We want to build a crop spraying drone for rental firms that hire out to rice growers. Crews change every week, so it'll get dropped on dykes, hosed down every evening and driven around in the back of a pickup. It carries 12 L, call it 12 kg of liquid, and should weigh no more than 18.6 kg with the battery in and the tank empty. The hirers' chargers are all for 51.8 V packs. One pack has to give 0.18 h in the air at an average draw of about 4 kW. Packed up, it has to lie in a pickup bed, 1.5 m by 1.1 m.

It should put out at least 2.5 L a minute, with droplets that the pilot can change in flight between roughly 150 and 300 microns. It flies the rows by itself, holds its height over the crop and stops for trees and poles. A shorted camera or sensor mustn't bring it down. Tank and battery must come off by hand, without tools, even by someone in wet gloves. Everything near the liquid has to stand pesticide, and everything outside has to stand mud and sun.

We're planning on 300 a year. Factory cost should stay under 5,000 euros with one battery, so please don't spend it on tooling or exotic material that 300 units can't pay back. We have our own machining, sheet metal, welding, printing and assembly, and regular suppliers for castings, forgings, extrusions, composites, rubber, circuit boards and every usual kind of plastics moulding.

The designer's answer:

**1. What four corners must lift**

I expect about 21.4 kg ready to fly, already over the target, so 33.4 kg with 12 kg of liquid. That is 328 N, or 82 N per rotor on a quadcopter. For climbing and gusts I want about 1.8 times that, 150 N per rotor.

Six rotors with the same total disc area would be 816 mm across instead of 1,000. They would need two more motors, controllers, arms and locks, which the cost aim rules out. The price of four is that the loss of one rotor brings the aircraft down. The flight controller therefore keeps it inside a fence, under 6 m/s and no more than 5 m over the ground, from where a fall takes 1.0 s. When a rotor is lost, the controller cuts the other three within half a second. Until then their 450 N can add 10.5 m/s to the empty 21.4 kg. Aimed 45° upward, which also lengthens the fall to 1.36 s, that may land it 3 + 1.9 + 13.4 × 1.36 = 23 m away. The fence stands 30 m back from people and roads, and some field edges will stay unsprayed. The cut is to be tested.

**2. Fitting 1 m rotors into a pickup bed**

The motors stand about 1,190 mm apart along each side, which leaves at least 180 mm between discs. The arms fold 130° along the body, which puts each motor 374 mm from the middle. A rigid propeller turned lengthways would then make the package 2 × (374 + 500) = 1,748 mm long, too long for the bed. So each blade turns on its own pivot. Packed size is about 1.29 × 0.91 m.

Front and rear arms fold into the same strip beside the body. The front joints therefore sit 69 mm lower, and the two ends tilt by 4° and 2°. The folded tubes clear each other by about 26 mm at the closest, near the front hinges, and the spray hose takes up to 8 of that. The front arms fold first.

**3. A frame that resists twist**

Full thrust on one diagonal pair twists each end of the frame; I estimate 104 N m, still to be tested. Two decks alone would be soft in twist. Two riveted webs close them into a box of about 64 × 47 mm. The shear flow is 104,000 / (2 × 3,000) = 17 N/mm, or 17 MPa in the 1 mm inner web and about 26 MPa where windows and rivet holes narrow the lower deck.

Two 8 mm side rails, pocketed to a 1.5 mm web, join the ends. Tank and battery drop between them. Carbon plate would be lighter, but aluminium 6061-T6 costs less and dents where carbon splinters. I accepted the weight: the four decks come to about 0.6 kg by their volume, and carbon of the same thickness would save only about 0.2 of that.

**4. Arm joints that stay shut**

The arm is a 40 × 37 mm carbon tube. Where it leaves its knuckle, 150 N at 500 mm gives 75 N m, or 75,000 × 20 / 33,700 = 45 MPa.

A screwed collar would hold the joint too, but it is slow and its thread fills with mud. I use an 8 mm stainless pin on one side and a swing bolt with an over-centre lever on the other. The lever is set to 4 kN, its full rating, and the pin answers with 4 kN, so the faces carry 8 kN. They touch only at top and bottom, about 16 mm from the middle, and both places stay loaded up to 8,000 × 0.016 = 128 N m. Full lift gives 150 × 0.556 = 83 N m, and 170 N, the most the motor is sold to lift, gives 95. At 3 kN the joint would hold only 96, almost no margin. The outermost edge may ease earlier than the rest, which is to be tested. A heel stops the fold and a plunger holds it there.

**5. Motors and blades**

- **Torque:** in hover the air passes the disc at 6.6 m/s, so 82 N takes 541 W. At 70 percent efficiency that is 770 W, or 3.5 N m at 2,100 rpm. The direct-drive motor is rated at 4.2 N m and peaks at 6.5, so hovering needs no reducer. By the same sum 150 N takes 1,910 W, or 6.5 N m at 2,800 rpm. That is the whole peak, so full lift isn't shown yet: it has to be measured on a thrust stand, and a motor with more torque chosen if it falls short.
- **Bearings:** two sealed 6902 bearings carry the shaft. The lower one takes the lift; the upper one slides on a wave washer.
- **Blade load:** at 2,800 rpm each root pulls an estimated 2.7 kN. Its M6 bolt is held by two hub plates, so it sees 1.35 kN per plate, or 90 MPa bearing on 2.5 mm of aluminium.
- **Blade:** glass-filled nylon, with an eye 9.8 mm thick. Our moulder keeps solid sections under 4.5 mm to avoid voids, so a spar is moulded first and the skin over it.

**6. Liquid from funnel to droplet**

- **Tank:** HDPE with a 3 mm wall, rotationally moulded because its mould costs far less than a blow mould. Its shoulders lie on the rails and a groove drops over a horn on each. Two hand-pulled plungers lock it.
- **Filling:** the funnel stays on, under a snap-on lid with a breather that opens at 0.05 bar.
- **Droplets:** a pressure nozzle ties droplet size to flow. A spinning disc under each motor sets it by speed instead. At 12,000 rpm the drops would stay at about 170 microns. The atomiser motor therefore turns at up to 15,000, which should give 170 × 12 / 15 = 136. Throwing 0.63 L/min off the rim at 53 m/s takes about 30 of its 50 W, and it is no bigger, only wound for more speed.
- **Flow:** two diaphragm pumps feed two discs each. At 2.5 L/min each 1.0 mm orifice passes 0.63 L/min and drops 1.5 to 2 bar; the pumps are rated at 5.

**7. Power and leads**

The pack is 14 cells, 829 Wh. It slides down two guides onto an anti-spark socket, and two plungers hold it. Four fused converters make 12 V. Two feed only the flight controller and radio, and either can carry both. The other two feed the sensors.

Each arm has a 4 mm² power pair and a signal lead inside the tube. They leave through a grommet and cross under the hinge pin on its axis, so folding needs no slack. The hose runs outside, tied to the tube.

**8. What we buy**

Motor kits, speed controllers, atomiser motors, pumps, flow meter, flight controller, radio, camera, satellite antennas, both radars, battery, carbon tubes, cam levers, plungers and self-closing coupling. None is worth developing at 300 a year.

**Making**

- Decks and hub plates: laser-cut sheet. Webs, guides and brackets: laser-cut 5052, bent with an inside radius equal to the sheet.
- Rails and knuckles: milled. Forks: cut from their own extrusion, then milled.
- Motor bases, bells, shafts and atomiser heads: turned, then milled where needed.
- Tank necks, ports and caps: turned, which avoids threaded moulds.
- Tubs, motor seats, blades, stalks, discs, funnel and lid frame: injection moulded with draft. Canopy and tail cover: vacuum formed.
- Landing loops: 22 × 1.2 mm tube bent at 50 mm radius, bonded and bolted into welded sockets.
- One lower deck and one tub serve both ends; one fork and one knuckle serve all four corners.

**Assembly and service**

1. Rivet the webs to the lower decks and then to the rails.
2. Add forks, upper decks and landing loops.
3. Fit tubs with radio and power board, camera, terrain radar, pumps and battery guides.
4. Build each arm aside, pin it in and set its clamp at the ring.
5. Plug in all leads, then close the covers.
6. Lower in tank and battery, and fit the propellers last.

A propeller comes off with four screws, an arm with one clip and pin once its lock is open and its leads and hose are freed. A landing loop shares its eight bolts with two forks, so changing one means resetting those joints.

**Check against the brief**

The model below doesn't yet have the weight savings, an atomiser disc for coarse drops, FKM seals on the tank's necks and lid, or a stronger arm lever. All four must be in before it is released, and any weight still over the target settled with the buyer.

- **12 L, 12 kg:** the tank holds about 12.5 L by estimate; to be tested by filling. Hover torque is 83 percent of rating.
- **18.6 kg:** missed. I expect 21.4 kg, 15 percent over, partly from the aluminium frame. 2.8 kg must come off, and decks and rails together weigh only about 1.1. So a weight list has to start with the 5.8 kg battery and the 1 kg of pumps and show what lighter ones would save and cost, and the buyer must be asked about whatever remains.
- **51.8 V:** met.
- **0.18 h at 4 kW:** takes 720 of 829 Wh; to be tested in flight.
- **1.5 × 1.1 m bed:** met, 1.29 × 0.91 m.
- **2.5 L/min:** to be tested.
- **150 to 300 microns:** probably missed at the coarse end. I estimate 136 to 265, still to be tested. The coarse end needs a disc that still throws even drops at low speed, which is to be worked out on a spray bench.
- **Rows, height and obstacles:** sensors are fitted; to be tested.
- **Shorted sensor:** met in the supply, since flight and sensor converters are separate; a short in a data line, or in the camera, which plugs into the radio, is to be tested.
- **Tank and battery by hand:** met, two pull knobs each; the tank also has a coupling and a plug. Wet gloves to be tested.
- **Pesticide, mud, sun and hosing:** missed by the tank's foam seals; the rest is to be tested. The rotor motors are open for cooling and only varnish protects their windings; if that fails, they have to be potted. The EPDM foam seals on the tank's necks and lid swell in oil-based sprays and must become FKM.
- **Drops and pickup rides:** not shown. The buyer has to name a drop height; then the bending of the landing loops and their welded sockets must be worked out and tested, and the folded arms shaken on their plungers.
- **300 a year:** the processes suit the number, but it isn't shown that 300 units pay back the eleven injection moulds; each has to be priced against machining or forming.
- **5,000 euros:** not costed; a priced parts list has to come before release. The aluminium frame, shared pieces, turned fittings and rotomoulded tank serve it.

Two limits remain. The arm lever works at its full rating of 4 kN; the hard pull by hand, and the swing bolt and slotted lug that carry it, are to be tested. Nothing is left for a ring set too tight, so a stronger lever must be chosen before the design is released. Blade flutter is estimated above 4,000 rpm, so the speed controllers are set to hold the rotors under 3,000.

design.py (build123d, millimetres) builds the pieces and their assembly, and ends with product, the parts list, where each made piece names the folder of its shop programs. Its other words: bodies: what moves as one, the first standing still; joins: how the copies of a body hold; joints: a tree, each at 0 in the pose drawn; stops: copies that meet at the end of a range; cables: drawn only; order: each copy with the way it comes from, and how far; show: about six seconds of the product at work; carries: the load of its use; yearly: how many are made in a year; spec: the ratings, loads, sizes and flows of such a product; drives: what moves each axis; tools: tool points with their payload; balances: it walks, flies, swims or balances. Part 1 of 4:

FILE: design.py
"""Quadcopter crop sprayer, 12 L: folding arms and blades, drop-in tank and battery, four spinning-disc atomisers. The nose is at -x."""

import functools
import math

from build123d import *


CLEAR = {3: 3.4, 4: 4.5, 5: 5.5, 6: 6.6}  # clearance holes
CLINCH_HOLE, RIVET_HOLE = {3: 4.2, 4: 5.4}, 4.1
PITCH = {3: 0.5, 4: 0.7, 5: 0.8, 6: 1.0}
DECK_T, SHEET = 1.5, 1.5  # decks and bent brackets; a bend's inside radius is its sheet's thickness
GASKET_T, GASKET = 1.5, 1  # closed-cell EPDM foam as cut, and squeezed
CABLE_EDGE = 0.8  # chamfer of the edges that leads pass

# Frame. Each end is a pair of decks with two webs and two hinge forks between them; in an end's coordinates +X points away from the tank.
HINGE_XY = 202  # joint faces of the arms, from the middle both ways
FRONT_Z, FRONT_RISE = 437, 4  # the front arms lie lower and sink as they fold, so that they pass under the rear ones
REAR_Z, REAR_RISE = 506, 2
CORE = 46  # between the decks
DECK_IN, DECK_OUT = CORE / 2, CORE / 2 + DECK_T
RAIL_Y, RAIL_T, RAIL_WEB, RAIL_FLANGE = 102, 8, 1.5, 3.5  # inner face, thickness, web, flanges
RAIL_END, RAIL_KNEE, RAIL_LAY = 35, -54, 9  # along an end; the rail lies in its bar at this angle
RAIL_SCREWS_X, RAIL_TAPPED = (-22, 27), 8  # in the posts beside the window
RAIL_WINDOW = (2, 37, 32)  # middle, length, height: the cables' way
RAIL_POCKETS = ((-98, -38), (-35, 25), (49, 74), (94, 135))  # along the slope
KNEE_POCKETS_U = (-118, 145)  # from here a pocket runs round each knee to the inner web
TANK_PIN_U, BATTERY_PIN_U = -108, 84
HORN_X, HORN_W, HORN_H, HORN_R, HORN_PLAY = -100, 28, 20, 7, 0.4  # a horn on each rail leads the tank to its latches, and keeps it from sliding down the slope
INNER, OUTER = 0, 1  # an end's inner web and its outer cross web; riveted to both decks and both rails, they close it into a box against twist
WEBS_X, WEBS_T, WEBS_LIP, WEB_LIP_L = (-29.5, 35), (1, 1.5), (11, 8), 88  # a flange narrows to a lip in the middle
WEBS_RIVET_IN, WEB_RIVET_EDGE = (6.5, 8.5), 6.5
WEBS_RIVET_Y, TAB_RIVET_Z = ((56, 68, 80, 92), (56, 74, 92)), 7.5  # both ways from the middle
WEB_HOLE = 24  # the leads pass only the outer web
GUIDE_SCREWS_UV = [(u, v) for u in (BATTERY_PIN_U, 140) for v in (-15, 15)]
WING = [(17, 184, 5), (-18, 219, 5), (-57, 180, 5)]  # a deck's corner over its fork: x, y, radius
LOWER_DECK = [(37, 120, 30), *WING, (-31, 140, 20)]
FRONT_DECK = [(192, 56, 42), (150, 104, 72), (50, 133, 15), *WING, (-50, 140, 20)]
REAR_DECK = [(154, 93, 30), (50, 118, 20), *WING, (-31, 140, 20)]
LOWER_WINDOW = (2, 53, 28, 50)  # x, y, length, width
TUB_X, TUB_L, TUB_W, TUB_R, TUB_H, TUB_WALL, TUB_DRAFT, BRIM = 96, 92, 160, 18, 98, 1.5, 2, 12
TUB_BOLTS = [(x, y) for x in (-28, 28) for y in (-87, 87)] + [(-53, 0), (53, 0)]
TUB_STUDS = [(0, y) for _, y in TUB_BOLTS[:2]]  # they keep the tail tub on while its cover is off
TUB_BOSSES = [(x, y) for x in (-28, 28) for y in (-58, 58)]
TUB_BOSS_H = 10
GROMMETS_Y, GROMMET_HOLE, GROMMET_DOWN = (-46.5, -15.5, 15.5, 46.5), 25, 22  # every plug and lug passes the bare hole
MAIN, LEAD_D, GROMMET_R, GROMMET_WAYS = 7, 4.5, 8, 5  # a grommet seals one battery lead, and five others round it
TUB_DRAIN = (3, -32)  # diameter, and place at the low end of the floor
TAIL_H, COVER_WALL = 30, 2
CANOPY_BRIM = [*FRONT_DECK[:2], (52, 131, 92), (-50, 131, 28)]
CANOPY_WAIST = [(168, 45, 28), (135, 82, 55), (50, 104, 75), (-33, 105, 15)]
CANOPY_TOP = [(112, 35, 19), (97, 62, 32), (44, 77, 62), (-19, 79, 9)]
CANOPY_WAIST_Z, CANOPY_WAIST_FALL, CANOPY_TOP_Z, CANOPY_SHOULDER = 33, 6, 59, 12
CANOPY_SCREWS = [(x, s * y) for x, y in ((-44, 70), (44, 125), (146, 96)) for s in (-1, 1)] + [(186, 0)]
RADAR_X, RADAR_SIDE, RADAR_H, RADAR_BOLTS = 54, 88, 120, 56
RADAR_PAD_T, RADAR_PAD, SPACER_M4 = 8, 5, 8  # foam as cut, and squeezed down to four spacers of this diameter
CONTROLLER_X, CONTROLLER_BOLTS = 0, (30, 74)
ANTENNAS_XY, ANTENNA_BOLTS = [(8, -136), (8, 136)], 20
SOCKET_X, SOCKET_BOLTS, SOCKET_LEADS, SOCKET_SLOT = -12, 60, 22, (16, 40)  # the slot passes the lugs of its leads
CAMERA_PATH, CAMERA_W, CAMERA_T = [(6, -DECK_OUT), (34, -DECK_OUT), (34, -80), (19, -121)], 40, 3
CAMERA_SCREWS, CAMERA_BOLTS = [(15, -10), (15, 10)], 20
TEE_XY = (-14, 116)

# Arm hinge, from the joint face: +X along the arm, the pin on the +Y side, the lock on the other.
FOLD = 130
FORK_L, FORK_MIDDLE, FORK_WALL, FORK_CHANNEL, FORK_BOLTS = 50, -27, 5, 28, 36
KNUCKLE_BORE, FORK_BORE = 28, 24  # they lighten the joint faces
PIN_Y, PIN_D, EAR_R, LUG_R, LUG_H, LUG_SLOT = 36, 8, 10, 11, 30, 32.2
HEEL_AT, HEEL_R = 14, 3  # the heel meets the fork when the arm is folded
CATCH_AT, CATCH_ANGLE, CATCH_THREAD, CATCH_BOSS = 15, 198, 8, 6.5  # from the pin: a plunger drops behind the folded arm's heel
BUSH_D, DOWEL_HOLE = 10, 5.98
LOCK_X, LOCK_Y, LOCK_H, LOCK_R, LOCK_SLOT = -24, -36, 20, 8, 7.4
LOCK_SEAT, LOCK_SINK = 16, 1.2  # the cam lever's setting ring sits in a recess, so that the bolt can't swing out
RELIEF_H, RELIEF = 21, 0.3  # the joint face bears only at its top and bottom, where it best resists the lift
TUBE_D, TUBE_WALL, TUBE_IN, TUBE_PAST, BOND = 40, 1.5, 6, 14, 0.05
BARREL_D, BARREL_L, BARREL_FLATS, TUBE_RIVET_X = 45, 56, 44, 44
LEADS_X, LEADS_HOLE = 28, 14  # the leads leave the tube on the pin's side
ARM_L = 556  # joint face to motor axis

# Motor seat, from the motor axis on the tube's centre line.
SEAT_WALL, SEAT_GAP, SEAT_TOP, SEAT_ROOF, SEAT_BOTTOM, TRAY_TOP = 1.6, 0.2, 24, 3, -47, -23
SEAT_FLOOR = SEAT_BOTTOM + 2.4
SEAT_WAIST = [(68, 17, 26), (26, 56, 48), (-24, 56, 48)]
SEAT_UPPER = {SEAT_GAP: [*SEAT_WAIST, (-66, 35, 8)],
              12: [(62, 18, 30), (24, 54, 45), (-24, 54, 45), (-65, 33, 8)],
              SEAT_TOP: [(49, 20, 38), (20, 49, 38), (-22, 49, 38), (-63, 29, 8)]}
SEAT_LOWER = {-SEAT_GAP: [*SEAT_WAIST, (-74, 31, 30), (-163, 30, 12)],
              -24: [(61, 16, 25), (24, 53, 43), (-24, 53, 45), (-72, 29, 30), (-161, 28.5, 11)],
              SEAT_BOTTOM: [(45, 15, 22), (19, 46, 34), (-24, 46, 40), (-70, 27, 30), (-158, 26.5, 10)]}
SEAT_RIM = [(-170, TRAY_TOP), (-80, TRAY_TOP), (-66, -SEAT_GAP)]
SADDLES_X, CLAMP_Y, CLAMP_FLOOR, SADDLE_SLOT, PEG_X = (-42, 8), 27, -4, 26, -28
CLAMP_SCREWS = [(x, y) for x in SADDLES_X for y in (-CLAMP_Y, CLAMP_Y)]
PHASE_HOLE, PHASE_R, PHASE_ANGLE = 10, 42, 126
SEAT_GATE_X, SEAT_GATE_D = -22, 5  # a pad in a window of the motor base
RETAINER_ROOM = (21, 1)  # diameter and depth of the recess under the shaft's retainer
SEAT_DRAIN_D, SEAT_DRAINS = 4, [(-149, -18), (-149, 18)]  # in the tray's corners, which lie lowest as the arms rise outward
ESC_X, ESC_BOLTS, LAMP_X, STALK_LEAD_X = -104, 56, -149, -20

# Motor: 9616 outrunner, 36 slots and 42 poles. Heights from the tube's centre line
MOTOR_PCD, BASE_TAPPED, FOOT_D, FOOT_H, BASE_PILOT = 48, 11, 56, 6, 1.5
STATOR_D, STATOR_BORE, STACK_Z, STACK_H, SLOTS, POLES, AIR_GAP = 96, 70, 32, 16, 36, 42, 0.5
SHAFT_D, BEARING_D, BEARING_H = 15, 28, 7  # 6902
BEARINGS_Z, PRELOAD_H = (26, 41), 1.4  # the lower bearing takes the lift; the upper one slides on a wave washer
RING_D, RING_BORE, RING_Z = 104, 101, 31
BELL_D, BELL_Z, BELL_T, BOSS_D, HUB_Z = 106, 52, 3, 46, 62
VENT_D, VENT_R = 20, 36
PILOT_D = 20

# Propeller, 1,000 mm.
HUB_T, HUB_GAP, HUB_BOLTS, PIVOT_R, SLEEVE_D, ROOT_D, ROOT_T = 2.5, 12, 26, 32, 12, 36, 9.8
PIVOT_HOLE, BLADE_BORE, WASHER_D, WASHER_T = 6.2, SLEEVE_D + 0.2, 30, 1
ROOT_PLAY = HUB_GAP - ROOT_T - 2 * WASHER_T
BLADE_Z = HUB_Z + HUB_T + HUB_GAP / 2
BLADE_FOLD, BLADE_LAND, BLADE_CAMBER = 90, 0.8, 0.01  # camber: per degree of pitch
BLADE_GATE, SPAR_GATE = (5, 4), (4, 2.8)
FRICTION_RING, FRICTION_GROOVE = (21, 3), (4, 2.35)  # an O-ring in the eye, squeezed by 15 %; its groove's width and depth
# from the pivot, leading edge, trailing edge, thickness, pitch angle, rise
BLADE = [(7, 14, -14, 8.6, 0, 0), (24, 15.5, -17, 9, 1, 0), (48, 17, -27, 9.3, 9, 0.5), (80, 22, -41, 8.5, 16, 2), (120, 27, -50, 7.7, 17, 4),
         (150, 27, -50, 7.2, 15.5, 6), (180, 26, -49, 6.7, 14, 8.5), (250, 23, -42, 5.7, 11, 15), (320, 20, -36, 4.7, 9, 22), (390, 17, -33, 3.6, 7.5, 30), (440, 16, -30, 2.7, 6.5, 36), (468, 15, -29, 2.1, 6, 40)]
# The blade is too thick for one shot without voids, so a spar is moulded first, and the skin over it. At each section: from and to, as shares of the chord, and thickness
SPAR = [(0.12, 0.88, 2.8), (0.1, 0.82, 3.6), (0.07, 0.66, 4.2), (0.05, 0.64, 3.8), (0.05, 0.61, 3.3), (0.05, 0.59, 3), (0.05, 0.56, 2.6), (0.07, 0.5, 1.9), (0.14, 0.38, 1.2)]
SPAR_EYE_D, SPAR_EYE_T, PIP_D, PIPS_X, PIPS_Y = 30, 3, 3, (100, 200, 300), 6  # the pips centre it in the second mould

# Stalk and atomiser, heights from the tube's centre line.
BUFFER_H, STALK_WALL = 20, 2
STALK_Z = SEAT_BOTTOM - BUFFER_H
STALK = [(12.5, 0), (13.5, -28), (16.8, -56), (18.7, -156), (21.7, -170), (22, -200)]  # radius, height
STALK_LEAD_Z = -80
HEAD_Z = STALK_Z + STALK[-1][1]
HEAD_D, HEAD_H, HEAD_FLOOR, HEAD_BORE, SPIGOT_D, SPIGOT_H = 44, 18, 11, 32, 39.4, 11
NOSE_D, NOSE_H = 38, 10  # the head narrows toward the disc
FEED_R, ATOMISER_BOLTS = 10, 19
DISC_Z, DISC_D, DISC_HUB, DISC_RIBS = HEAD_Z - HEAD_H - 4, 68, 9, 24

# Landing loops: plane bends, leaning outward.
LEG_D, LEG_WALL, LEG_R, LEG_LEAN, SKID_Y, SKID_X = 22, 1.2, 50, 8, 243, 44
SHOE_D, SHOE_L, SHOE_X = 28, 36, 179  # rubber sleeves, from the skid's middle
SKID = [(277, 140), (236, SHOE_D / 2), (144, SHOE_D / 2), (82, 55)]  # knee, heel, toe, arch: from the skid's middle, height
FOOT_PLATE, FOOT_T = 48, 5
STUB_D, STUB_BORE, STUB_L, LEG_SHORT, LEG_BOLT = 26.9, 22.3, 48, 8, 32  # 3/4 inch pipe; the leg is bonded in
BAR_Z, BAR_PATH, BAR_HOLE_IN, BAR_END = 212, [(0, 12), (0, -12), (-46, -12)], 20, 16  # its shelf narrows toward the ends
POD_D, POD_L, POD_FORWARD, POD_BOLTS = 100, 170, 27, 80

# Tank, in the product's coordinates.
TANK_WALL, TANK_R, WAIST_R = 3, 16, 3
TANK_FRONT, TANK_REAR, TANK_W, SUMP_W, TANK_TOP, CROWN_W, ROOF_FALL = -143, 46, 370, 185, 628, 90, 22
SUMP = [(TANK_FRONT, 337), (-130, 267), (-41, 249)]  # front knee, floor
SUMP_LEAN, TANK_BROW = 14, [(-98, 640), (TANK_FRONT, 588)]
DIMPLE_DEEP = 9
NECK_X, NECK_Y, NECK_THREAD, NECK_PITCH, NECK_BORE, NECK_HOLE, NECK_H = -34, 98, 76, 3, 64, 70, 22
CAP_D, CAP_H, CAP_T = 86, 20, 3
NECK_SEAL_T, NECK_SEAL = 3, 2  # closed-cell EPDM foam as cut, and squeezed
CAP_Z = NECK_H + NECK_SEAL + CAP_T - CAP_H
PORTS_XY, OUTLET_HOLE, OUTLET_THREAD, OUTLET_PITCH, OUTLET_H = ((-72, 0), (-100, 48)), 24, 16, 1.5, 10  # outlet and level switch
PORT_RING, PORT_SEAT = (16, 2), (20.4, 1.6)  # O-ring, and its recess
FUNNEL = [(0, 72, 34), (62, 128, 20), (170, 138, 18)]  # height, side, corner radius
FUNNEL_WALL, SPOUT_D, FUNNEL_LIP, LIP_T, FUNNEL_TURN = 1.4, 62, 5, 2, -12
PANEL_T, RIM_T, RIM_W, RIM_SKIRT = 1.5, 2, 16, 12  # the funnel's lid
HOOK_W, HOOK_BARB, HOOK_H, LID_TAB, BREATHER_HOLE = 20, 0.7, 3.5, 7, 10
HANGER_AT, HANGER_LIP_DEEP = (-37.5, 235), 14  # a lip along its foot stiffens the pumps' seat
HANGER_FLANGES = [(12, -25), (12, 36), (34, 90), (34, 205), (24, 270)]  # depth, height; shallow under the pumps' heads
HANGER_SCREWS, HANGER_BAYS, HANGER_BAR = [(14, 238), (14, 262)], [(36, 126), (162, 260)], 10
PUMP_Y, PUMP_BOLTS, PUMP_AXIS = 52, (56, 36), 42
METER_Z, METER_BOLTS = 144, 60

# Battery, in the rear end's coordinates.
BATTERY_X, BATTERY_L, BATTERY_W, BATTERY_Z = -91, 110, 200, (-152, 42, 60)  # foot, under the head, top
BATTERY_TAPER = (6, 14)  # its foot finds the guides from this far aside, over this height
GUIDE_L, GUIDE_LIP, GUIDE_Z = 114, 16, -52
GUIDE_WINDOW = (-2, -5, 34, 64)  # middle, length, height

# Power board, and the places of its sockets
BOARD_L, BOARD_W, BOARD_T, BOARD_R = 72, 136, 2, 8
BATTERY_POSTS = [(-26, -10), (-26, 10)]
ARM_PLUGS = [(-28, -36), (-28, 36), (-14, -36), (-14, 36)]  # in the order of the rotors
PUMP_PLUGS = [(-17, -58), (-17, 58)]
BUS_X, ANTENNA_Y, SENSOR_Y, COMMAND_Y = 26, 32, 19, 6  # on each side; the sensors are the battery and the terrain radar
BUS_PLUGS = [(BUS_X, s * y) for s in (-1, 1) for y in (ANTENNA_Y, SENSOR_Y, COMMAND_Y)]
TRUNK_PLUGS = [(BUS_X + 1.5, -45), (BUS_X + 1.5, 45)]
POST_PITCH, XT90_PITCH, XT30_PITCH = 2.54, 11, 5  # of their pins
XT90_PIN = 5.5
POST_ROWS, POST_PIN, POST_SIDE = 5, 1.6, 14

ROTOR_ANGLES = (113, 102, 24, 11)  # front left, front right, rear left, rear right
CLOCKWISE = (True, False, False, True)

LOW = (Align.CENTER, Align.CENTER, Align.MIN)
HIGH = (Align.CENTER, Align.CENTER, Align.MAX)
FLIP = Rot(180, 0, 0)


def at(frame, x=0.0, y=0.0, z=0.0):
    """A point of a frame."""
    return (frame * Pos(x, y, z)).position


def way(frame, x=0.0, y=0.0, z=1.0):
    """A direction of a frame."""
    return (at(frame, x, y, z) - at(frame)).normalized()


def tan(degrees):
    return math.tan(math.radians(degrees))


def polar(radius, degrees):
    return radius * math.cos(math.radians(degrees)), radius * math.sin(math.radians(degrees))


def grid(dx, dy):
    return [(x, y) for x in (-dx / 2, dx / 2) for y in (-dy / 2, dy / 2)]


FRONT = Pos(-HINGE_XY, 0, FRONT_Z) * Rot(0, 0, 180) * Rot(0, -FRONT_RISE, 0)
REAR = Pos(HINGE_XY, 0, REAR_Z) * Rot(0, -REAR_RISE, 0)
ENDS = (FRONT, REAR)
CORNERS = ((FRONT, 1), (FRONT, -1), (REAR, -1), (REAR, 1))  # an end and a side of it, in the order of the rotors


def corner(side):
    """An arm's joint face, in its end's coordinates."""
    return Pos(0, side * HINGE_XY, 0) * Rot(0, 0, side * 45)


CORNER_BOLTS = [(FORK_MIDDLE + x, y) for x, y in grid(FORK_BOLTS, FORK_BOLTS)]
PHASE_AT = polar(PHASE_R, PHASE_ANGLE)
MOTOR_BOLTS = [polar(MOTOR_PCD / 2, a) for a in range(45, 360, 90)]
SLOPE_ENDS = [at(end, RAIL_KNEE) for end in ENDS]
SLOPE_ANGLE = math.degrees(math.atan2(SLOPE_ENDS[1].Z - SLOPE_ENDS[0].Z, SLOPE_ENDS[1].X - SLOPE_ENDS[0].X))
MIDDLE = Pos((SLOPE_ENDS[0] + SLOPE_ENDS[1]) / 2)
SLOPE = MIDDLE * Rot(0, -SLOPE_ANGLE, 0)
RAIL = MIDDLE * Rot(0, -RAIL_LAY, 0) * Rot(90, 0, 0)
HANGER = Pos(HANGER_AT[0], 0, HANGER_AT[1]) * Rot(0, SUMP_LEAN, 0)
TUB = Pos(TUB_X, 0, DECK_IN - GASKET)
GROMMETS = [Pos(-TUB_L / 2 + GROMMET_DOWN * tan(TUB_DRAFT), y, -GROMMET_DOWN) * Rot(0, -90 - TUB_DRAFT, 0) for y in GROMMETS_Y]
CANOPY_ROOF = Pos(0, 0, CANOPY_TOP_Z) * Rot(0, FRONT_RISE, 0)  # level when the sprayer stands on its skids
NECKS = [Pos(NECK_X, s * NECK_Y, TANK_TOP - (NECK_Y - CROWN_W / 2) * tan(ROOF_FALL)) * Rot(-s * ROOF_FALL, 0, 0) for s in (-1, 1)]
FLOOR_FALL = math.degrees(math.atan2(SUMP[1][1] - SUMP[2][1], SUMP[2][0] - SUMP[1][0]))
PORTS = [Pos(x, y, SUMP[2][1] + (SUMP[2][0] - x) * tan(FLOOR_FALL)) * Rot(0, FLOOR_FALL, 0) * FLIP for x, y in PORTS_XY]
BATTERY = REAR * Pos(BATTERY_X, 0, 0)


def both_sides(half):
    """Corners (x, y, radius) of an outline from those of its +Y half."""
    return half + [(x, -y, r) for x, y, r in reversed(half)]


def moved_in(corners, inset):
    """The corners of an anticlockwise outline, with every side moved inward."""
    out = []
    for before, (x, y, r), after in zip([corners[-1], *corners], corners, [*corners[1:], corners[0]]):
        a, b = Vector(x - before[0], y - before[1]).normalized(), Vector(after[0] - x, after[1] - y).normalized()
        step = Vector(-a.Y - b.Y, a.X + b.X) * (inset / (1 + a.dot(b)))
        out.append((x + step.X, y + step.Y, r and max(r - math.copysign(1, a.cross(b).Z) * inset, 0.5)))
    return out


def outline(corners, plane=Plane.XY, inset=0.0):
    """A sketch of an anticlockwise polygon with rounded corners."""
    corners = moved_in(corners, inset)
    with BuildSketch(plane) as sketch:
        Polygon(*[(x, y) for x, y, _ in corners], align=None)
        for x, y, r in corners:
            if r:
                fillet(sketch.vertices().sort_by_distance((x, y, 0))[0], r)
    return sketch.sketch


def bent_strip(path, plane=Plane.XZ, sheet=SHEET):
    """The section of a bent sheet whose outside follows the path; every bend turns right."""
    ends = [Vector(*b) - Vector(*a) for a, b in (path[:2], path[-2:])]
    first, last = [Vector(*p) + Vector(e.Y, -e.X).normalized() * sheet for p, e in zip((path[0], path[-1]), ends)]
    inside = moved_in([(x, y, 0) for x, y in reversed(path)], sheet)[-2:0:-1]
    return outline([(first.X, first.Y, 0), *[(x, y, sheet) for x, y, _ in inside], (last.X, last.Y, 0), (*path[-1], 0),
                    *[(x, y, 2 * sheet) for x, y in path[-2:0:-1]], (*path[0], 0)], plane)


def turned(*points):
    """A sketch of half a round piece's section, from (radius, height) points."""
    with BuildSketch(Plane.XZ) as sketch:
        Polygon(*points, align=None)
    return sketch.sketch


def ring(outside, bore, height):
    """A plain ring that stands on z = 0."""
    with BuildPart() as part:
        Cylinder(outside / 2, height, align=LOW)
        Hole(bore / 2)
    return part.part


# ---------------------------------------------------------------- frame

def on_rail(frame, x, z):
    """Where a point of a frame lies on the side rail."""
    point = at(RAIL.inverse() * frame, x, 0, z)
    return point.X, point.Y


def rail_top(x):
    a, b = (at(end, RAIL_KNEE, 0, DECK_IN) for end in ENDS)
    return a.Z + (x - a.X) * (b.Z - a.Z) / (b.X - a.X)


def rail_bay(*places):
    """The corners of a pocket between the flanges, from front to rear; a place is a frame and a distance along it."""
    return [(*on_rail(*place, s * (DECK_IN - RAIL_FLANGE)), 7) for s, run in ((-1, places), (1, places[::-1])) for place in run]


HORN = [(HORN_X + x, rail_top(HORN_X + x) + up, r) for x, up, r in ((HORN_W / 2, 0, HORN_R), (0, HORN_H, 3), (-HORN_W / 2, 0, HORN_R))]
RAIL_OUTLINE = [(*on_rail(frame, x, z), r) for frame, x, z, r in (
    (FRONT, RAIL_END, -DECK_IN, 2), (FRONT, RAIL_KNEE, -DECK_IN, 12), (REAR, RAIL_KNEE, -DECK_IN, 12), (REAR, RAIL_END, -DECK_IN, 2), (REAR, RAIL_END, DECK_IN, 2),
    (REAR, RAIL_KNEE, DECK_IN, 12), *[(Pos(), *point) for point in HORN], (FRONT, RAIL_KNEE, DECK_IN, 12), (FRONT, RAIL_END, DECK_IN, 2))]
RAIL_WINDOWS = [[(*on_rail(end, RAIL_WINDOW[0] + turn * sx * RAIL_WINDOW[1] / 2, sz * RAIL_WINDOW[2] / 2), 7) for sx, sz in ((-1, -1), (1, -1), (1, 1), (-1, 1))]
                for end, turn in ((FRONT, -1), (REAR, 1))]
RAIL_BAYS = [rail_bay((FRONT, WEBS_X[INNER]), (FRONT, RAIL_KNEE), (SLOPE, KNEE_POCKETS_U[0])), *[rail_bay((SLOPE, a), (SLOPE, b)) for a, b in RAIL_POCKETS],
             rail_bay((SLOPE, KNEE_POCKETS_U[1]), (REAR, WEBS_X[INNER]))]
RAIL_HOLES = [on_rail(SLOPE, u, v) for u, v in GUIDE_SCREWS_UV] + [on_rail(HANGER, x, z) for x, z in HANGER_SCREWS]
RAIL_PLUNGERS = [on_rail(SLOPE, u, 0) for u in (TANK_PIN_U, BATTERY_PIN_U)]
RAIL_TAPS = [RAIL.inverse() * end * face * Pos(x, 0, DECK_IN) for end in ENDS for face in (Pos(), FLIP) for x in RAIL_SCREWS_X]
WEBS = [Pos(WEBS_X[INNER], 0, 0), Pos(WEBS_X[OUTER], 0, 0) * Rot(0, 0, 180)]
TAB_RIVETS = [[(at(web, x).X, s * TAB_RIVET_Z) for s in (-1, 1)] for web, x in zip(WEBS, WEBS_RIVET_IN)]
RAIL_RIVET_HOLES = [on_rail(end, x, z) for end in ENDS for x, z in TAB_RIVETS[INNER] + TAB_RIVETS[OUTER]]


def make_side_rail():
    with BuildPart() as rail:
        extrude(outline(RAIL_OUTLINE), RAIL_T / 2, both=True)
        for window in RAIL_WINDOWS:
            extrude(outline(window), RAIL_T, both=True, mode=Mode.SUBTRACT)
        chamfer([edge for face in rail.faces().filter_by(Plane.XY) for edge in face.inner_wires().edges()], CABLE_EDGE)
        for bay in RAIL_BAYS:
            for side in (-1, 1):
                extrude(outline(bay, Plane.XY.offset(side * RAIL_WEB / 2)), side * RAIL_T, mode=Mode.SUBTRACT)
        with Locations(*RAIL_HOLES):
            Hole(CLEAR[4] / 2)
        with Locations(*RAIL_PLUNGERS):
            Hole(5)  # M10 x 1, for the index plungers
        with Locations(*RAIL_RIVET_HOLES):
            Hole(RIVET_HOLE / 2)
        with Locations(*RAIL_TAPS):
            Cylinder(2, RAIL_TAPPED, align=HIGH, mode=Mode.SUBTRACT)  # M4
    return rail.part


WEBS_FLANGE, WEB_TAB_H = [x + WEB_RIVET_EDGE for x in WEBS_RIVET_IN], 2 * (TAB_RIVET_Z + WEB_RIVET_EDGE)
WEB_PATHS, TAB_PATHS = ([[(x, -half), (0, -half), (0, half), (x, half)] for x in WEBS_FLANGE] for half in (DECK_IN, RAIL_Y))
WEB_RIVETS = [[(x, s * y) for s in (-1, 1) for y in row] for x, row in zip(WEBS_RIVET_IN, WEBS_RIVET_Y)]
DECK_RIVETS = [[tuple(at(web, x, y))[:2] for x, y in places] for web, places in zip(WEBS, WEB_RIVETS)]


def flanged_web(n):
    """The inner or the outer web, with a flange for each deck and a tab for each rail."""
    sheet, flange = WEBS_T[n], WEBS_FLANGE[n]
    with BuildPart() as web:
        extrude(bent_strip(WEB_PATHS[n], sheet=sheet), RAIL_Y - 2.5 * sheet, both=True)  # the flanges end short of the tabs' bends
        extrude(bent_strip(TAB_PATHS[n], Plane.XY, sheet), WEB_TAB_H / 2, both=True)
        with BuildSketch():
            with Locations((WEBS_LIP[n] + flange / 2, 0)):
                RectangleRounded(flange, WEB_LIP_L, 6)
            with Locations(*WEB_RIVETS[n]):
                Circle(RIVET_HOLE / 2)
        extrude(amount=CORE, both=True, mode=Mode.SUBTRACT)
        with BuildSketch(Plane.XZ):
            with Locations(*[(WEBS_RIVET_IN[n], s * TAB_RIVET_Z) for s in (-1, 1)]):
                Circle(RIVET_HOLE / 2)
        extrude(amount=RAIL_Y, both=True, mode=Mode.SUBTRACT)
    return web.part


def make_inner_web():
    return flanged_web(INNER)


def make_cross_web():
    with BuildPart() as web:
        add(flanged_web(OUTER))
        with BuildSketch(Plane.YZ):
            with Locations(*[(y, 0) for y in GROMMETS_Y]):
                Circle(WEB_HOLE / 2)
        extrude(amount=WEBS_T[OUTER], mode=Mode.SUBTRACT)
    return web.part


DECK_WEB_HOLES = DECK_RIVETS[INNER] + DECK_RIVETS[OUTER]
DECK_CORNER_HOLES = [tuple(at(corner(s), x, y))[:2] for s in (-1, 1) for x, y in CORNER_BOLTS]
DECK_RAIL_HOLES = [(x, s * (RAIL_Y + RAIL_T / 2)) for s in (-1, 1) for x in RAIL_SCREWS_X]
DECK_TUB_HOLES, DECK_TUB_STUDS = ([(TUB_X + x, y) for x, y in places] for places in (TUB_BOLTS, TUB_STUDS))
CONTROLLER_HOLES = [(CONTROLLER_X + x, y) for x, y in grid(*CONTROLLER_BOLTS)]
ANTENNA_HOLES = [(x + s * ANTENNA_BOLTS / 2, y) for x, y in ANTENNAS_XY for s in (-1, 1)]
SOCKET_HOLES = [(SOCKET_X, s * SOCKET_BOLTS / 2) for s in (-1, 1)]


def deck(half, windows, holes):
    """A deck on its forks, rails and webs; windows: x, y, length, width; holes: places by diameter."""
    with BuildPart() as plate:
        extrude(outline(both_sides(half)), DECK_T)
        with BuildSketch():
            for x, y, length, width in windows:
                with Locations((x, y)):
                    RectangleRounded(length, width, min(10, length / 3))
            for d, places in [(CLEAR[4], DECK_CORNER_HOLES + DECK_RAIL_HOLES), (RIVET_HOLE, DECK_WEB_HOLES), *holes]:
                with Locations(*places):
                    Circle(d / 2)
        extrude(amount=DECK_T, mode=Mode.SUBTRACT)
    return plate.part


def make_lower_deck():
    x, y, length, width = LOWER_WINDOW
    return deck(LOWER_DECK, [(x, s * y, length, width) for s in (-1, 1)], [(CLEAR[4], [*CAMERA_SCREWS, TEE_XY])])


def make_front_deck():
    return deck(FRONT_DECK, [(TUB_X, 0, TUB_L - 8, TUB_W - 8)], [(3, DECK_TUB_HOLES + DECK_TUB_STUDS), (CLEAR[3], CONTROLLER_HOLES), (CLINCH_HOLE[3], CANOPY_SCREWS)])


def make_rear_deck():
    return deck(REAR_DECK, [(TUB_X, 0, TUB_L - 8, TUB_W - 8), (SOCKET_X, 0, *SOCKET_SLOT)],
                [(3, DECK_TUB_STUDS), (CLEAR[3], DECK_TUB_HOLES + ANTENNA_HOLES), (CLEAR[4], SOCKET_HOLES), (12, ANTENNAS_XY)])


def tub_brim(holes=(*TUB_BOLTS, *TUB_STUDS)):
    """The sketch of the brim that the tubs, the tail cover and their gaskets share."""
    with BuildSketch() as sketch:
        RectangleRounded(TUB_L + 2 * BRIM, TUB_W + 2 * BRIM, TUB_R + BRIM)
        with Locations(*holes):
            Circle(CLEAR[3] / 2, mode=Mode.SUBTRACT)
    return sketch.sketch


def drafted_box(inset, height, draft, edge):
    """A tub's or the tail cover's body, from z = 0 to height."""
    with BuildPart() as body:
        with BuildSketch():
            RectangleRounded(TUB_L - 2 * inset, TUB_W - 2 * inset, TUB_R - inset)
        extrude(amount=height - math.copysign(inset, height), taper=draft)
        fillet(body.faces().sort_by(Axis.Z)[-1 if height > 0 else 0].edges(), edge - inset)
    return body.part


def make_tub(drilled=True):
    floor = TUB_WALL - TUB_H
    with BuildPart() as tub:
        add(drafted_box(0, -TUB_H, TUB_DRAFT, 10))
        extrude(tub_brim(), -TUB_WALL)
        fillet(tub.faces().filter_by(Plane.XY).sort_by(Axis.Z)[1].inner_wires().sort_by(SortBy.LENGTH)[-1].edges(), 0.6)
        add(drafted_box(TUB_WALL, -TUB_H, TUB_DRAFT, 10), mode=Mode.SUBTRACT)
        with Locations(*[(x, y, floor) for x, y in TUB_BOSSES]):  # bosses for M3 inserts
            Cone(4.2, 3.9, TUB_BOSS_H, align=LOW)
            Cone(1.9, 2, TUB_BOSS_H, align=LOW, mode=Mode.SUBTRACT)
        fillet(tub.edges().filter_by(lambda e: e.is_closed and e.geom_type == GeomType.CIRCLE and abs(e.radius - 4.2) < 0.01), 0.6)
        if drilled:
            with Locations(*GROMMETS):
                Cylinder(GROMMET_HOLE / 2, 4 * TUB_WALL, mode=Mode.SUBTRACT)
            with Locations((TUB_DRAIN[1], 0, floor)):
                Cylinder(TUB_DRAIN[0] / 2, 4 * TUB_WALL, mode=Mode.SUBTRACT)
    return tub.part


def make_tub_gasket():
    with BuildPart() as gasket:
        extrude(tub_brim(), GASKET_T)
        add(drafted_box(TUB_WALL, 20, 0, 10), mode=Mode.SUBTRACT)
    return gasket.part


def tail_cover_body(inset):
    return drafted_box(inset, TAIL_H, 8, 7)


def make_tail_cover():
    with BuildPart() as cover:
        add(tail_cover_body(0))
        extrude(tub_brim(TUB_BOLTS), COVER_WALL)
        add(tail_cover_body(COVER_WALL), mode=Mode.SUBTRACT)
    return cover.part


@functools.cache
def canopy_body(inset):
    waist = Pos(0, 0, CANOPY_WAIST_Z - 0.6 * inset) * Rot(0, CANOPY_WAIST_FALL, 0)
    shoulder = [outline(both_sides(CANOPY_TOP), Plane(CANOPY_ROOF * Pos(0, 0, up - CANOPY_SHOULDER)), -out) for out, up in (polar(CANOPY_SHOULDER - inset, a) for a in (35, 62, 90))]
    with BuildPart() as body:
        loft([outline(both_sides(CANOPY_BRIM), inset=BRIM + 1.08 * inset), outline(both_sides(CANOPY_WAIST), Plane(waist), 0.86 * inset), shoulder[0]])
        loft(shoulder)
    return body.part


RADAR_HOLES = [(CLEAR[4], grid(RADAR_BOLTS, RADAR_BOLTS)), (14, [(0, 0)])]  # screws and plug


def make_canopy():
    with BuildPart() as canopy:
        add(canopy_body(0))
        extrude(outline(both_sides(CANOPY_BRIM)), COVER_WALL)
        add(canopy_body(COVER_WALL), mode=Mode.SUBTRACT)
        with Locations(*CANOPY_SCREWS):
            Cylinder(CLEAR[3] / 2, 3 * COVER_WALL, mode=Mode.SUBTRACT)
        for d, places in RADAR_HOLES:
            with Locations(*[CANOPY_ROOF * Pos(RADAR_X + x, y) for x, y in places]):
                Cylinder(d / 2, 4 * COVER_WALL, mode=Mode.SUBTRACT)
    return canopy.part


def make_canopy_gasket():
    with BuildPart() as gasket:
        extrude(outline(both_sides(CANOPY_BRIM)), GASKET_T)
        extrude(outline(both_sides(CANOPY_BRIM), inset=BRIM + COVER_WALL), GASKET_T, mode=Mode.SUBTRACT)
        with Locations(*CANOPY_SCREWS):
            Hole(CLEAR[3] / 2)
    return gasket.part


def make_radar_pad():
    with BuildPart() as pad:
        with BuildSketch():
            RectangleRounded(RADAR_SIDE, RADAR_SIDE, 20)
            for d, places in RADAR_HOLES:
                with Locations(*places):
                    Circle(max(d, SPACER_M4 + 1) / 2, mode=Mode.SUBTRACT)
        extrude(amount=RADAR_PAD_T)
    return pad.part


CAMERA_DOWN = math.degrees(math.atan2(CAMERA_PATH[2][0] - CAMERA_PATH[3][0], CAMERA_PATH[2][1] - CAMERA_PATH[3][1]))
CAMERA = Pos(CAMERA_PATH[3][0], 0, CAMERA_PATH[3][1]) * Rot(0, CAMERA_DOWN, 0) * Pos(0, 0, 18) * Rot(0, 90, 0)


def make_camera_bracket():
    with BuildPart() as bracket:
        extrude(bent_strip(CAMERA_PATH, sheet=CAMERA_T), CAMERA_W / 2, both=True)
        with Locations(*[(x, y, -DECK_OUT) for x, y in CAMERA_SCREWS]):
            Cylinder(CLEAR[4] / 2, 3 * CAMERA_T, mode=Mode.SUBTRACT)
        with Locations(*[CAMERA * Pos(0, s * CAMERA_BOLTS / 2) for s in (-1, 1)]):
            Cylinder(CLEAR[3] / 2, 3 * CAMERA_T, mode=Mode.SUBTRACT)
    return bracket.part


def on_guide(u, v):
    """Where a point of the rail's slope lies on the battery's side: along it, and up."""
    point = at(BATTERY.inverse() * SLOPE, u, 0, v)
    return point.X, point.Z


GUIDE_PATH = [(-GUIDE_L / 2, -GUIDE_LIP), (-GUIDE_L / 2, 0), (GUIDE_L / 2, 0), (GUIDE_L / 2, -GUIDE_LIP)]
GUIDE_HOLES = [(CLINCH_HOLE[4], *on_guide(u, v)) for u, v in GUIDE_SCREWS_UV] + [(11, *on_guide(BATTERY_PIN_U, 0))]


def battery_guide(side):
    with BuildPart() as guide:
        extrude(bent_strip(GUIDE_PATH, Plane.XY.offset(GUIDE_Z)), BATTERY_Z[1] - GUIDE_Z)
        with BuildSketch(Plane.XZ):
            for d, x, z in GUIDE_HOLES:
                with Locations((x, z)):
                    Circle(d / 2)
            with Locations(GUIDE_WINDOW[:2]):
                RectangleRounded(*GUIDE_WINDOW[2:], 10)
        extrude(amount=SHEET, mode=Mode.SUBTRACT)
        if side < 0:
            mirror(about=Plane.XZ, mode=Mode.REPLACE)
    return guide.part


def make_left_battery_guide():
    return battery_guide(-1)


def make_right_battery_guide():
    return battery_guide(1)


# ---------------------------------------------------------------- landing gear

def skid_y(z):
    return SKID_Y - (z - SHOE_D / 2) * tan(LEG_LEAN)


def leg_top(end):
    """Where the right loop's leg meets the underside of its foot plate."""
    middle = at(corner(1), FORK_MIDDLE)
    point = at(end, middle.X, 0, -DECK_OUT - FOOT_T)
    return Vector(point.X, skid_y(point.Z), point.Z)


SKID_POINTS = [Vector(SKID_X + s * x, skid_y(z), z) for s, run in ((-1, SKID), (1, SKID[::-1])) for x, z in run]
LEG_WAYS = [(knee - leg_top(end)).normalized() for end, knee in zip(ENDS, (SKID_POINTS[0], SKID_POINTS[-1]))]
LOOP_POINTS = [leg_top(FRONT) + LEG_WAYS[0] * LEG_SHORT, *SKID_POINTS, leg_top(REAR) + LEG_WAYS[1] * LEG_SHORT]
STUB_MITRES = [leg.get_angle(way(end, z=-1)) for end, leg in zip(ENDS, LEG_WAYS)]


def sided(point, side):
    return Vector(point.X, side * point.Y, point.Z)


def stub_place(k, side):
    """A leg socket: +Z down the leg, +Y along its cross bolt."""
    leg = sided(LEG_WAYS[k], side)
    across = way(ENDS[k], z=-1).cross(leg).normalized()
    return Location(Plane(sided(leg_top(ENDS[k]), side), across.cross(leg), leg))


def leg_bolt(k, side):
    return stub_place(k, side) * Pos(0, 0, LEG_BOLT) * Rot(-90, 0, 0)


def landing_loop(side):
    points = [sided(p, side) for p in LOOP_POINTS]
    with BuildPart() as loop:
        with BuildLine() as path:
            FilletPolyline(*points, radius=LEG_R)
        with BuildSketch(Plane(points[0], z_dir=points[1] - points[0])):
            Circle(LEG_D / 2)
            Circle(LEG_D / 2 - LEG_WALL, mode=Mode.SUBTRACT)
        sweep(path=path.line)
        with Locations(leg_bolt(0, side), leg_bolt(1, side)):
            Cylinder(CLEAR[5] / 2, 2 * LEG_D, mode=Mode.SUBTRACT)
    return loop.part


def make_left_landing_loop():
    return landing_loop(-1)


def make_right_landing_loop():
    return landing_loop(1)


def leg_socket(mitre):
    with BuildPart() as socket:
        with Locations((0, 0, STUB_L)):
            Cylinder(STUB_D / 2, 2 * STUB_L, align=HIGH)
            Hole(STUB_BORE / 2)
        split(bisect_by=Plane(Rot(0, -mitre, 0)))
        with Locations(Pos(0, 0, LEG_BOLT) * Rot(90, 0, 0)):
            Hole(CLEAR[5] / 2)
    return socket.part


def make_front_leg_socket():
    return leg_socket(STUB_MITRES[0])


def make_rear_leg_socket():
    return leg_socket(STUB_MITRES[1])


def make_leg_plate():
    with BuildPart() as plate:
        with BuildSketch():
            RectangleRounded(FOOT_PLATE, FOOT_PLATE, 6)
            Circle(9, mode=Mode.SUBTRACT)  # vents the weld
        extrude(amount=FOOT_T)
        with Locations(*grid(FORK_BOLTS, FORK_BOLTS)):
            Hole(2)  # M4
    return plate.part


CLIP_AXIS = 13.8  # a P-clip holds its tube this far off its seat
BAR_LEG = leg_top(REAR) + LEG_WAYS[1] * ((BAR_Z - leg_top(REAR).Z) / LEG_WAYS[1].Z)
BAR = Location(Plane((BAR_LEG.X, 0, BAR_LEG.Z), (-LEG_WAYS[1].Z, 0, LEG_WAYS[1].X), (-LEG_WAYS[1].X, 0, -LEG_WAYS[1].Z))) * Pos(-CLIP_AXIS, 0, 0)
CLIPS = [Location(Plane(sided(BAR_LEG, s) - way(BAR, 1, 0, 0) * CLIP_AXIS, sided(LEG_WAYS[1], s).cross(way(BAR, 1, 0, 0)) * s, way(BAR, 1, 0, 0))) for s in (-1, 1)]
BAR_HOLES = [tuple(at(BAR.inverse() * clip, BAR_HOLE_IN))[1:] for clip in CLIPS]
BAR_L = 2 * round(BAR_LEG.Y - 10)
POD = BAR * Pos(-POD_FORWARD, 0, BAR_PATH[1][1])


def make_radar_bar():
    with BuildPart() as bar:
        extrude(bent_strip(BAR_PATH), BAR_L / 2, both=True)
        extrude(outline(both_sides([(0, BAR_L / 2, 0), (-BAR_END, BAR_L / 2, 4), (BAR_PATH[2][0], POD_BOLTS / 2 + 12, 20)])), BAR_END, both=True, mode=Mode.INTERSECT)
        with BuildSketch(Plane.YZ):
            with Locations(*BAR_HOLES):
                Circle(CLEAR[6] / 2)
        extrude(amount=-SHEET, mode=Mode.SUBTRACT)
        with Locations(*[(-POD_FORWARD + x, y, BAR_PATH[1][1]) for x, y in grid(20, POD_BOLTS)]):
            Cylinder(CLEAR[4] / 2, 3 * SHEET, mode=Mode.SUBTRACT)
    return bar.part


# ---------------------------------------------------------------- arm hinge

FORK_PLAN = [(0, -DECK_IN, 2), (0, DECK_IN, 0), (-FORK_L, DECK_IN, 3), (-FORK_L, -DECK_IN, 3)]
FORK_ROOM = both_sides([(-FORK_WALL, FORK_CHANNEL / 2 - 1, 5), (-15, FORK_CHANNEL / 2, 0), (-15, DECK_IN - 3, 5), (-41, DECK_IN - 3, 5), (-41, FORK_CHANNEL / 2, 0), (-FORK_L - 12, FORK_CHANNEL / 2, 0)])
EAR_ROOT = -26
CATCH_XY = tuple(at(Pos(0, PIN_Y), *polar(CATCH_AT, CATCH_ANGLE)))[:2]
HEEL = polar(HEEL_AT, 180 + math.degrees(math.asin((PIN_Y - DECK_IN - HEEL_R) / HEEL_AT)) - FOLD)


def hull(circles, points, plane=Plane.XY):
    """A sketch of a lug: straight flanks from two points round circles (x, y, radius), anticlockwise."""
    stops = [(*points[0], 0), *circles, (*points[1], 0)]
    touches = []
    for (ax, ay, ar), (bx, by, br) in zip(stops, stops[1:]):
        normal = math.degrees(math.atan2(by - ay, bx - ax) - math.acos((ar - br) / math.hypot(bx - ax, by - ay)))
        touches.append((Vector(ax, ay) + Vector(*polar(ar, normal)), Vector(bx, by) + Vector(*polar(br, normal))))
    with BuildSketch(plane) as sketch:
        with BuildLine():
            for (a, b), (c, _) in zip(touches, touches[1:]):
                TangentArc(b, c, tangent=b - a)
            for a, b in [*touches, points[::-1]]:
                Line(a, b)
        make_face()
    return sketch.sketch


def fork_plan():
    """The fork's outline with its ears and the lock's lug."""
    with BuildSketch() as plan:
        add(outline(FORK_PLAN))
        add(hull([(0, PIN_Y, EAR_R), (*CATCH_XY, CATCH_BOSS)], [(0, DECK_IN), (EAR_ROOT, DECK_IN)]))
        add(hull([(LOCK_X, LOCK_Y, LOCK_R)], [(LOCK_X - LOCK_R - 3, -DECK_IN), (LOCK_X + LOCK_R + 3, -DECK_IN)]))
    return plan.sketch


def make_fork():
    with BuildPart() as fork:
        extrude(fork_plan(), DECK_IN, both=True)
        extrude(outline(FORK_ROOM), CORE, both=True, mode=Mode.SUBTRACT)
        with Locations((0, DECK_IN + 20, 0)):
            Box(2 * FORK_L, 40, LUG_SLOT, mode=Mode.SUBTRACT)
        with Locations((LOCK_X, -DECK_IN - 20, 0)):
            Box(FORK_L, 40, LOCK_SLOT, mode=Mode.SUBTRACT)
            with Locations((0, 0, LOCK_H / 2 + 10), (0, 0, -LOCK_H / 2 - 10)):
                Box(FORK_L, 40, 20, mode=Mode.SUBTRACT)
        with Locations(Rot(0, 90, 0)):
            Cylinder(FORK_BORE / 2, 4 * FORK_WALL, mode=Mode.SUBTRACT)
        with Locations(*CORNER_BOLTS):
            Hole(CLEAR[4] / 2)
        with Locations((0, PIN_Y)):
            Hole(PIN_D / 2)  # H7
        with Locations(CATCH_XY):
            Hole(CATCH_THREAD / 2)  # M8 x 1 in both ears, so that a fork serves left and right
        with Locations((LOCK_X, LOCK_Y)):
            Hole(DOWEL_HOLE / 2)  # the dowel is pressed in
        chamfer(fork.edges().filter_by(GeomType.CIRCLE).filter_by(lambda e: e.is_closed and e.arc_center.Z in (DECK_IN, -DECK_IN) and e.radius == PIN_D / 2), 0.4)
    return fork.part


LUG_IN, LUG_CHIN, LUG_ROOT_R, BOLT_SLOT = PIN_Y - LUG_R, 5, 4.5, 6.4


def hinge_eye():
    """The knuckle's eye in plan, with the heel that stops the fold."""
    return hull([(0, PIN_Y, LUG_R), (HEEL[0], PIN_Y + HEEL[1], HEEL_R), (0, PIN_Y, LUG_R), (0.5 - LUG_CHIN, LUG_IN + LUG_CHIN, LUG_CHIN)], [(LUG_R, LUG_IN), (0, LUG_IN)])


def barrel_section(plane=Plane.XY):
    """The barrel, with flats for the rivets."""
    with BuildSketch(plane) as section:
        Circle(BARREL_D / 2)
        Rectangle(2 * BARREL_D, BARREL_FLATS, mode=Mode.INTERSECT)
    return section.sketch


def knuckle_flange(plane=Plane.XY, neck=LUG_IN, slot=True):
    """The joint face: the barrel between the neck of the eye and the slotted lug of the lock."""
    with BuildSketch(plane) as flange:
        add(barrel_section())
        Rectangle(neck + LUG_CHIN, LUG_H, align=(Align.MIN, Align.CENTER))
        with Locations((LOCK_Y / 2, 0)):
            RectangleRounded(2 * 9 - LOCK_Y, LOCK_H, 3)
        fillet([v for v in flange.vertices() if abs(abs(v.Y) - LUG_H / 2) * abs(abs(v.Y) - LOCK_H / 2) < 1e-4 and abs(math.hypot(v.X, v.Y) - BARREL_D / 2) < 1e-4], LUG_ROOT_R)
        if slot:
            with Locations((LOCK_Y - 10, 0)):
                SlotCenterToCenter(20, BOLT_SLOT, mode=Mode.SUBTRACT)
    return flange.sketch


def joint_relief(plane=Plane.XY):
    """The shallow band across the middle of the joint face."""
    with BuildSketch(plane) as band:
        with Locations((LUG_IN - 0.5, 0)):
            RectangleRounded(LUG_IN - 2 * LOCK_Y, RELIEF_H, LUG_ROOT_R, align=(Align.MAX, Align.CENTER))
    return band.sketch


LEADS_EXIT = Pos(LEADS_X, 0, 0) * Rot(-90, 0, 0)


def make_knuckle():
    with BuildPart() as knuckle:
        extrude(barrel_section(Plane.YZ), BARREL_L)
        extrude(knuckle_flange(Plane.YZ), LUG_R)
        extrude(hinge_eye(), LUG_H / 2, both=True)
        with Locations(Pos(TUBE_IN, 0, 0) * Rot(0, 90, 0)):
            Cylinder(TUBE_D / 2 + BOND, BARREL_L, align=LOW, mode=Mode.SUBTRACT)
            Cylinder(KNUCKLE_BORE / 2, 2 * TUBE_IN, mode=Mode.SUBTRACT)
        chamfer(knuckle.faces().sort_by(Axis.X)[-1].inner_wires().edges(), 0.5)
        extrude(joint_relief(Plane.YZ), RELIEF, mode=Mode.SUBTRACT)
        with Locations(Pos(LUG_R, LOCK_Y, 0) * Rot(0, 90, 0)):
            Cylinder(LOCK_SEAT / 2, LOCK_SINK, align=HIGH, mode=Mode.SUBTRACT)
        with Locations((0, PIN_Y)):
            Hole(BUSH_D / 2)  # H7
        with Locations((TUBE_RIVET_X, 0)):  # they clock the tube while its bond cures, and back the bond up
            Hole(RIVET_HOLE / 2)
        with Locations(LEADS_EXIT):
            Cylinder(LEADS_HOLE / 2, BARREL_D, align=LOW, mode=Mode.SUBTRACT)
    return knuckle.part


PIN_HEAD, PIN_GROOVE, PIN_L = (13, 2.5), (6, CORE + 0.2, 0.8), CORE + 3.5


PIN_SHANK = PIN_D - 0.03

def make_hinge_pin():
    r, (head, head_h), (groove, groove_z, groove_w) = PIN_SHANK / 2, PIN_HEAD, PIN_GROOVE  # groove for DIN 6799 size 6
    with BuildPart() as pin:
        revolve(turned((0, head_h), (0, -PIN_L), (r - 0.6, -PIN_L), (r, 0.6 - PIN_L), (r, -groove_z - groove_w), (groove / 2, -groove_z - groove_w), (groove / 2, -groove_z),
                       (r, -groove_z), (r, 0), (head / 2, 0), (head / 2, head_h - 0.5), (head / 2 - 0.5, head_h)))
    return pin.part


# ---------------------------------------------------------------- motor seat

@functools.cache
def seat_body(upper, wall=0.0, roof=0.0):
    """Half of the motor seat as a solid, or the room inside it."""
    levels = SEAT_UPPER if upper else SEAT_LOWER
    far = max(levels, key=abs)
    with BuildPart() as body:
        loft([outline(both_sides(half), Plane.XY.offset(z - math.copysign(roof, z) * (z == far)), wall * (1 if z != far else 0.7)) for z, half in levels.items()])
        if not upper:
            fillet(body.faces().sort_by(Axis.Z)[0].edges(), 5 - wall)
    return body.part


def saddle_ribs(start, depth):
    """Ribs across the seat that carry the tube, from the seam to the roof or floor."""
    with BuildPart() as ribs:
        with BuildSketch(Plane.XY.offset(start)):
            with Locations(*[(x, 0) for x in SADDLES_X]):
                Rectangle(SEAT_WALL, 130)
        extrude(amount=depth, taper=-0.6)
    return ribs.part


def tube_room():
    with BuildPart() as room:
        with BuildSketch(Plane.YZ.offset(TUBE_PAST)):
            Circle(TUBE_D / 2)
        extrude(amount=-100)
    return room.part


def make_seat_upper():
    roof = SEAT_TOP - SEAT_ROOF
    with BuildPart() as seat:
        add(seat_body(True))
        with BuildPart(mode=Mode.SUBTRACT):
            add(seat_body(True, SEAT_WALL, SEAT_ROOF))
            add(saddle_ribs(SEAT_GAP, SEAT_TOP), mode=Mode.SUBTRACT)
            with Locations(*[(x, y, SEAT_GAP) for x, y in CLAMP_SCREWS]):
                Cone(3.9, 4.2, SEAT_TOP, align=LOW, mode=Mode.SUBTRACT)
        add(tube_room(), mode=Mode.SUBTRACT)
        with Locations(*[(x, y, SEAT_GAP) for x, y in CLAMP_SCREWS]):  # pilot holes for thread-forming screws
            Cone(1.7, 1.5, roof - SEAT_GAP, align=LOW, mode=Mode.SUBTRACT)
        with Locations((PEG_X, 0, roof)):  # clocks the seat on the tube
            Cone(1.9, 2, 3.5, align=HIGH)
        with BuildSketch(Plane.XY.offset(SEAT_TOP)):  # centres the motor base by its bearing seat
            Circle(BEARING_D / 2 - 0.1)
            Circle(BEARING_D / 2 - 2, mode=Mode.SUBTRACT)
            with Locations((SEAT_GATE_X, 0)):
                Circle(SEAT_GATE_D / 2)
        extrude(amount=BASE_PILOT, taper=1)
        with BuildSketch(Plane.XY.offset(SEAT_TOP)):
            with Locations(*MOTOR_BOLTS):  # for metal sleeves, which take the clamp of the motor's screws
                Circle(SPACER_M4 / 2 + 0.1)
            with Locations(PHASE_AT):
                Circle(PHASE_HOLE / 2)
            Circle(5.5)  # clears the shaft's retaining screw
        extrude(amount=-SEAT_ROOF, taper=-1, mode=Mode.SUBTRACT)
        with Locations((0, 0, SEAT_TOP)):  # the retainer turns clear of the roof
            Cone(RETAINER_ROOM[0] / 2, RETAINER_ROOM[0] / 2 + 0.1, RETAINER_ROOM[1], align=HIGH, mode=Mode.SUBTRACT)
    return seat.part


SEAT_FLOOR_HOLES = [(CLEAR[6], (0, 0)), (5, (STALK_LEAD_X, 0)), (8.3, (LAMP_X, 0)), *[(SEAT_DRAIN_D, place) for place in SEAT_DRAINS],
                    *[(CLEAR[3], (ESC_X + s * ESC_BOLTS / 2, 0)) for s in (-1, 1)]]  # stalk, its lead, lamp, drains, controller


def above_rim(drop=0.0):
    """All that lies over the lower seat's stepped rim."""
    with BuildPart() as room:
        with BuildSketch(Plane.XZ):
            Polygon(*[(x, z - drop) for x, z in (*SEAT_RIM, (170, -SEAT_GAP))], (170, 30), (-170, 30), align=None)
        extrude(amount=120, both=True)
    return room.part


def make_seat_lower():
    with BuildPart() as seat:
        add(seat_body(False))
        with BuildPart(mode=Mode.SUBTRACT):
            add(seat_body(False, SEAT_WALL, SEAT_FLOOR - SEAT_BOTTOM))
            with BuildPart(mode=Mode.SUBTRACT):
                add(saddle_ribs(-SEAT_GAP, SEAT_BOTTOM))
                with BuildSketch():  # the leads pass under the tube
                    Rectangle(150, SADDLE_SLOT)
                extrude(amount=SEAT_BOTTOM, taper=1, mode=Mode.SUBTRACT)
                with Locations(*[(x, y, -SEAT_GAP) for x, y in CLAMP_SCREWS]):
                    Cone(6.6, 6.1, -SEAT_BOTTOM, align=HIGH)
        add(above_rim(), mode=Mode.SUBTRACT)
        add(tube_room(), mode=Mode.SUBTRACT)
        with Locations(*[(x, y, CLAMP_FLOOR) for x, y in CLAMP_SCREWS]):
            Cone(4.8, 4.35, CLAMP_FLOOR - SEAT_BOTTOM, align=HIGH, mode=Mode.SUBTRACT)
            Cone(2.3, 2.4, -CLAMP_FLOOR, align=LOW, mode=Mode.SUBTRACT)
        for d, (x, y) in SEAT_FLOOR_HOLES:
            with Locations((x, y, SEAT_BOTTOM)):
                Cylinder(d / 2, SEAT_FLOOR - SEAT_BOTTOM, align=LOW, mode=Mode.SUBTRACT)
    return seat.part


# ---------------------------------------------------------------- motor and propeller

BASE_TOP = STACK_Z + STACK_H
POST_HUB_D, POST_WALL, SPOKE_W, WINDOW_CORNER = 34, 2, 8, 5.5


def base_windows():
    """Four windows between the spokes. They break out of the foot, so that air comes in under the stator and spray runs off."""
    with BuildSketch() as windows:
        Circle(STATOR_BORE / 2 - POST_WALL)
        Circle(POST_HUB_D / 2, mode=Mode.SUBTRACT)
        for angle in (-45, 45):
            Rectangle(STATOR_BORE, SPOKE_W, rotation=angle, mode=Mode.SUBTRACT)
        fillet(windows.vertices(), WINDOW_CORNER)
    return windows.sketch


def make_motor_base():
    tight, sliding, lip, post = BEARING_D / 2 - 0.005, BEARING_D / 2 + 0.01, BEARING_D / 2 - 2.5, STATOR_BORE / 2  # M7 below, H7 above
    foot, lower, upper = SEAT_TOP + FOOT_H, BEARINGS_Z[0] + BEARING_H, BEARINGS_Z[1] - PRELOAD_H
    with BuildPart() as base:
        revolve(turned((tight + 0.4, SEAT_TOP), (FOOT_D / 2, SEAT_TOP), (FOOT_D / 2, foot), (post + 1.5, foot), (post + 1.5, STACK_Z), (post - 0.02, STACK_Z), (post - 0.02, BASE_TOP - 0.5),
                       (post - 0.5, BASE_TOP), (sliding + 0.4, BASE_TOP), (sliding, BASE_TOP - 0.4), (sliding, upper), (lip, upper), (lip, lower), (tight, lower), (tight, SEAT_TOP + 0.4)))
        extrude(base_windows(), BASE_TOP, mode=Mode.SUBTRACT)
        with Locations(*[(x, y, SEAT_TOP) for x, y in MOTOR_BOLTS]):
            Cylinder(2, BASE_TAPPED, align=LOW, mode=Mode.SUBTRACT)  # M4
    return base.part


SKIRT_Z, SKIRT_BORE = BELL_Z - 3.5, RING_BORE - 3
VENTS = [polar(VENT_R, a) for a in range(0, 360, 45)]


def make_bell():
    r, top = SHAFT_D / 2, BELL_Z + BELL_T
    with BuildPart() as bell:
        revolve(turned((r + 0.3, BELL_Z), (SKIRT_BORE / 2, BELL_Z), (SKIRT_BORE / 2, SKIRT_Z), (RING_BORE / 2 - 0.4, SKIRT_Z), (RING_BORE / 2 - 0.02, SKIRT_Z + 0.4), (RING_BORE / 2 - 0.02, BELL_Z),
                       (BELL_D / 2, BELL_Z), (BELL_D / 2, top - 1.5), (BELL_D / 2 - 1.5, top), (BOSS_D / 2, top), (BOSS_D / 2, HUB_Z - 0.5), (BOSS_D / 2 - 0.5, HUB_Z),
                       (r + 0.5, HUB_Z), (r, HUB_Z - 0.5), (r, BELL_Z + 0.3)))
        with Locations(*VENTS):
            Hole(VENT_D / 2)
        with Locations(*grid(HUB_BOLTS, HUB_BOLTS)):
            Hole(2)  # M4
    return bell.part


SHAFT_END, SHAFT_HOLLOW = BEARINGS_Z[0] + 0.4, (11, 26)
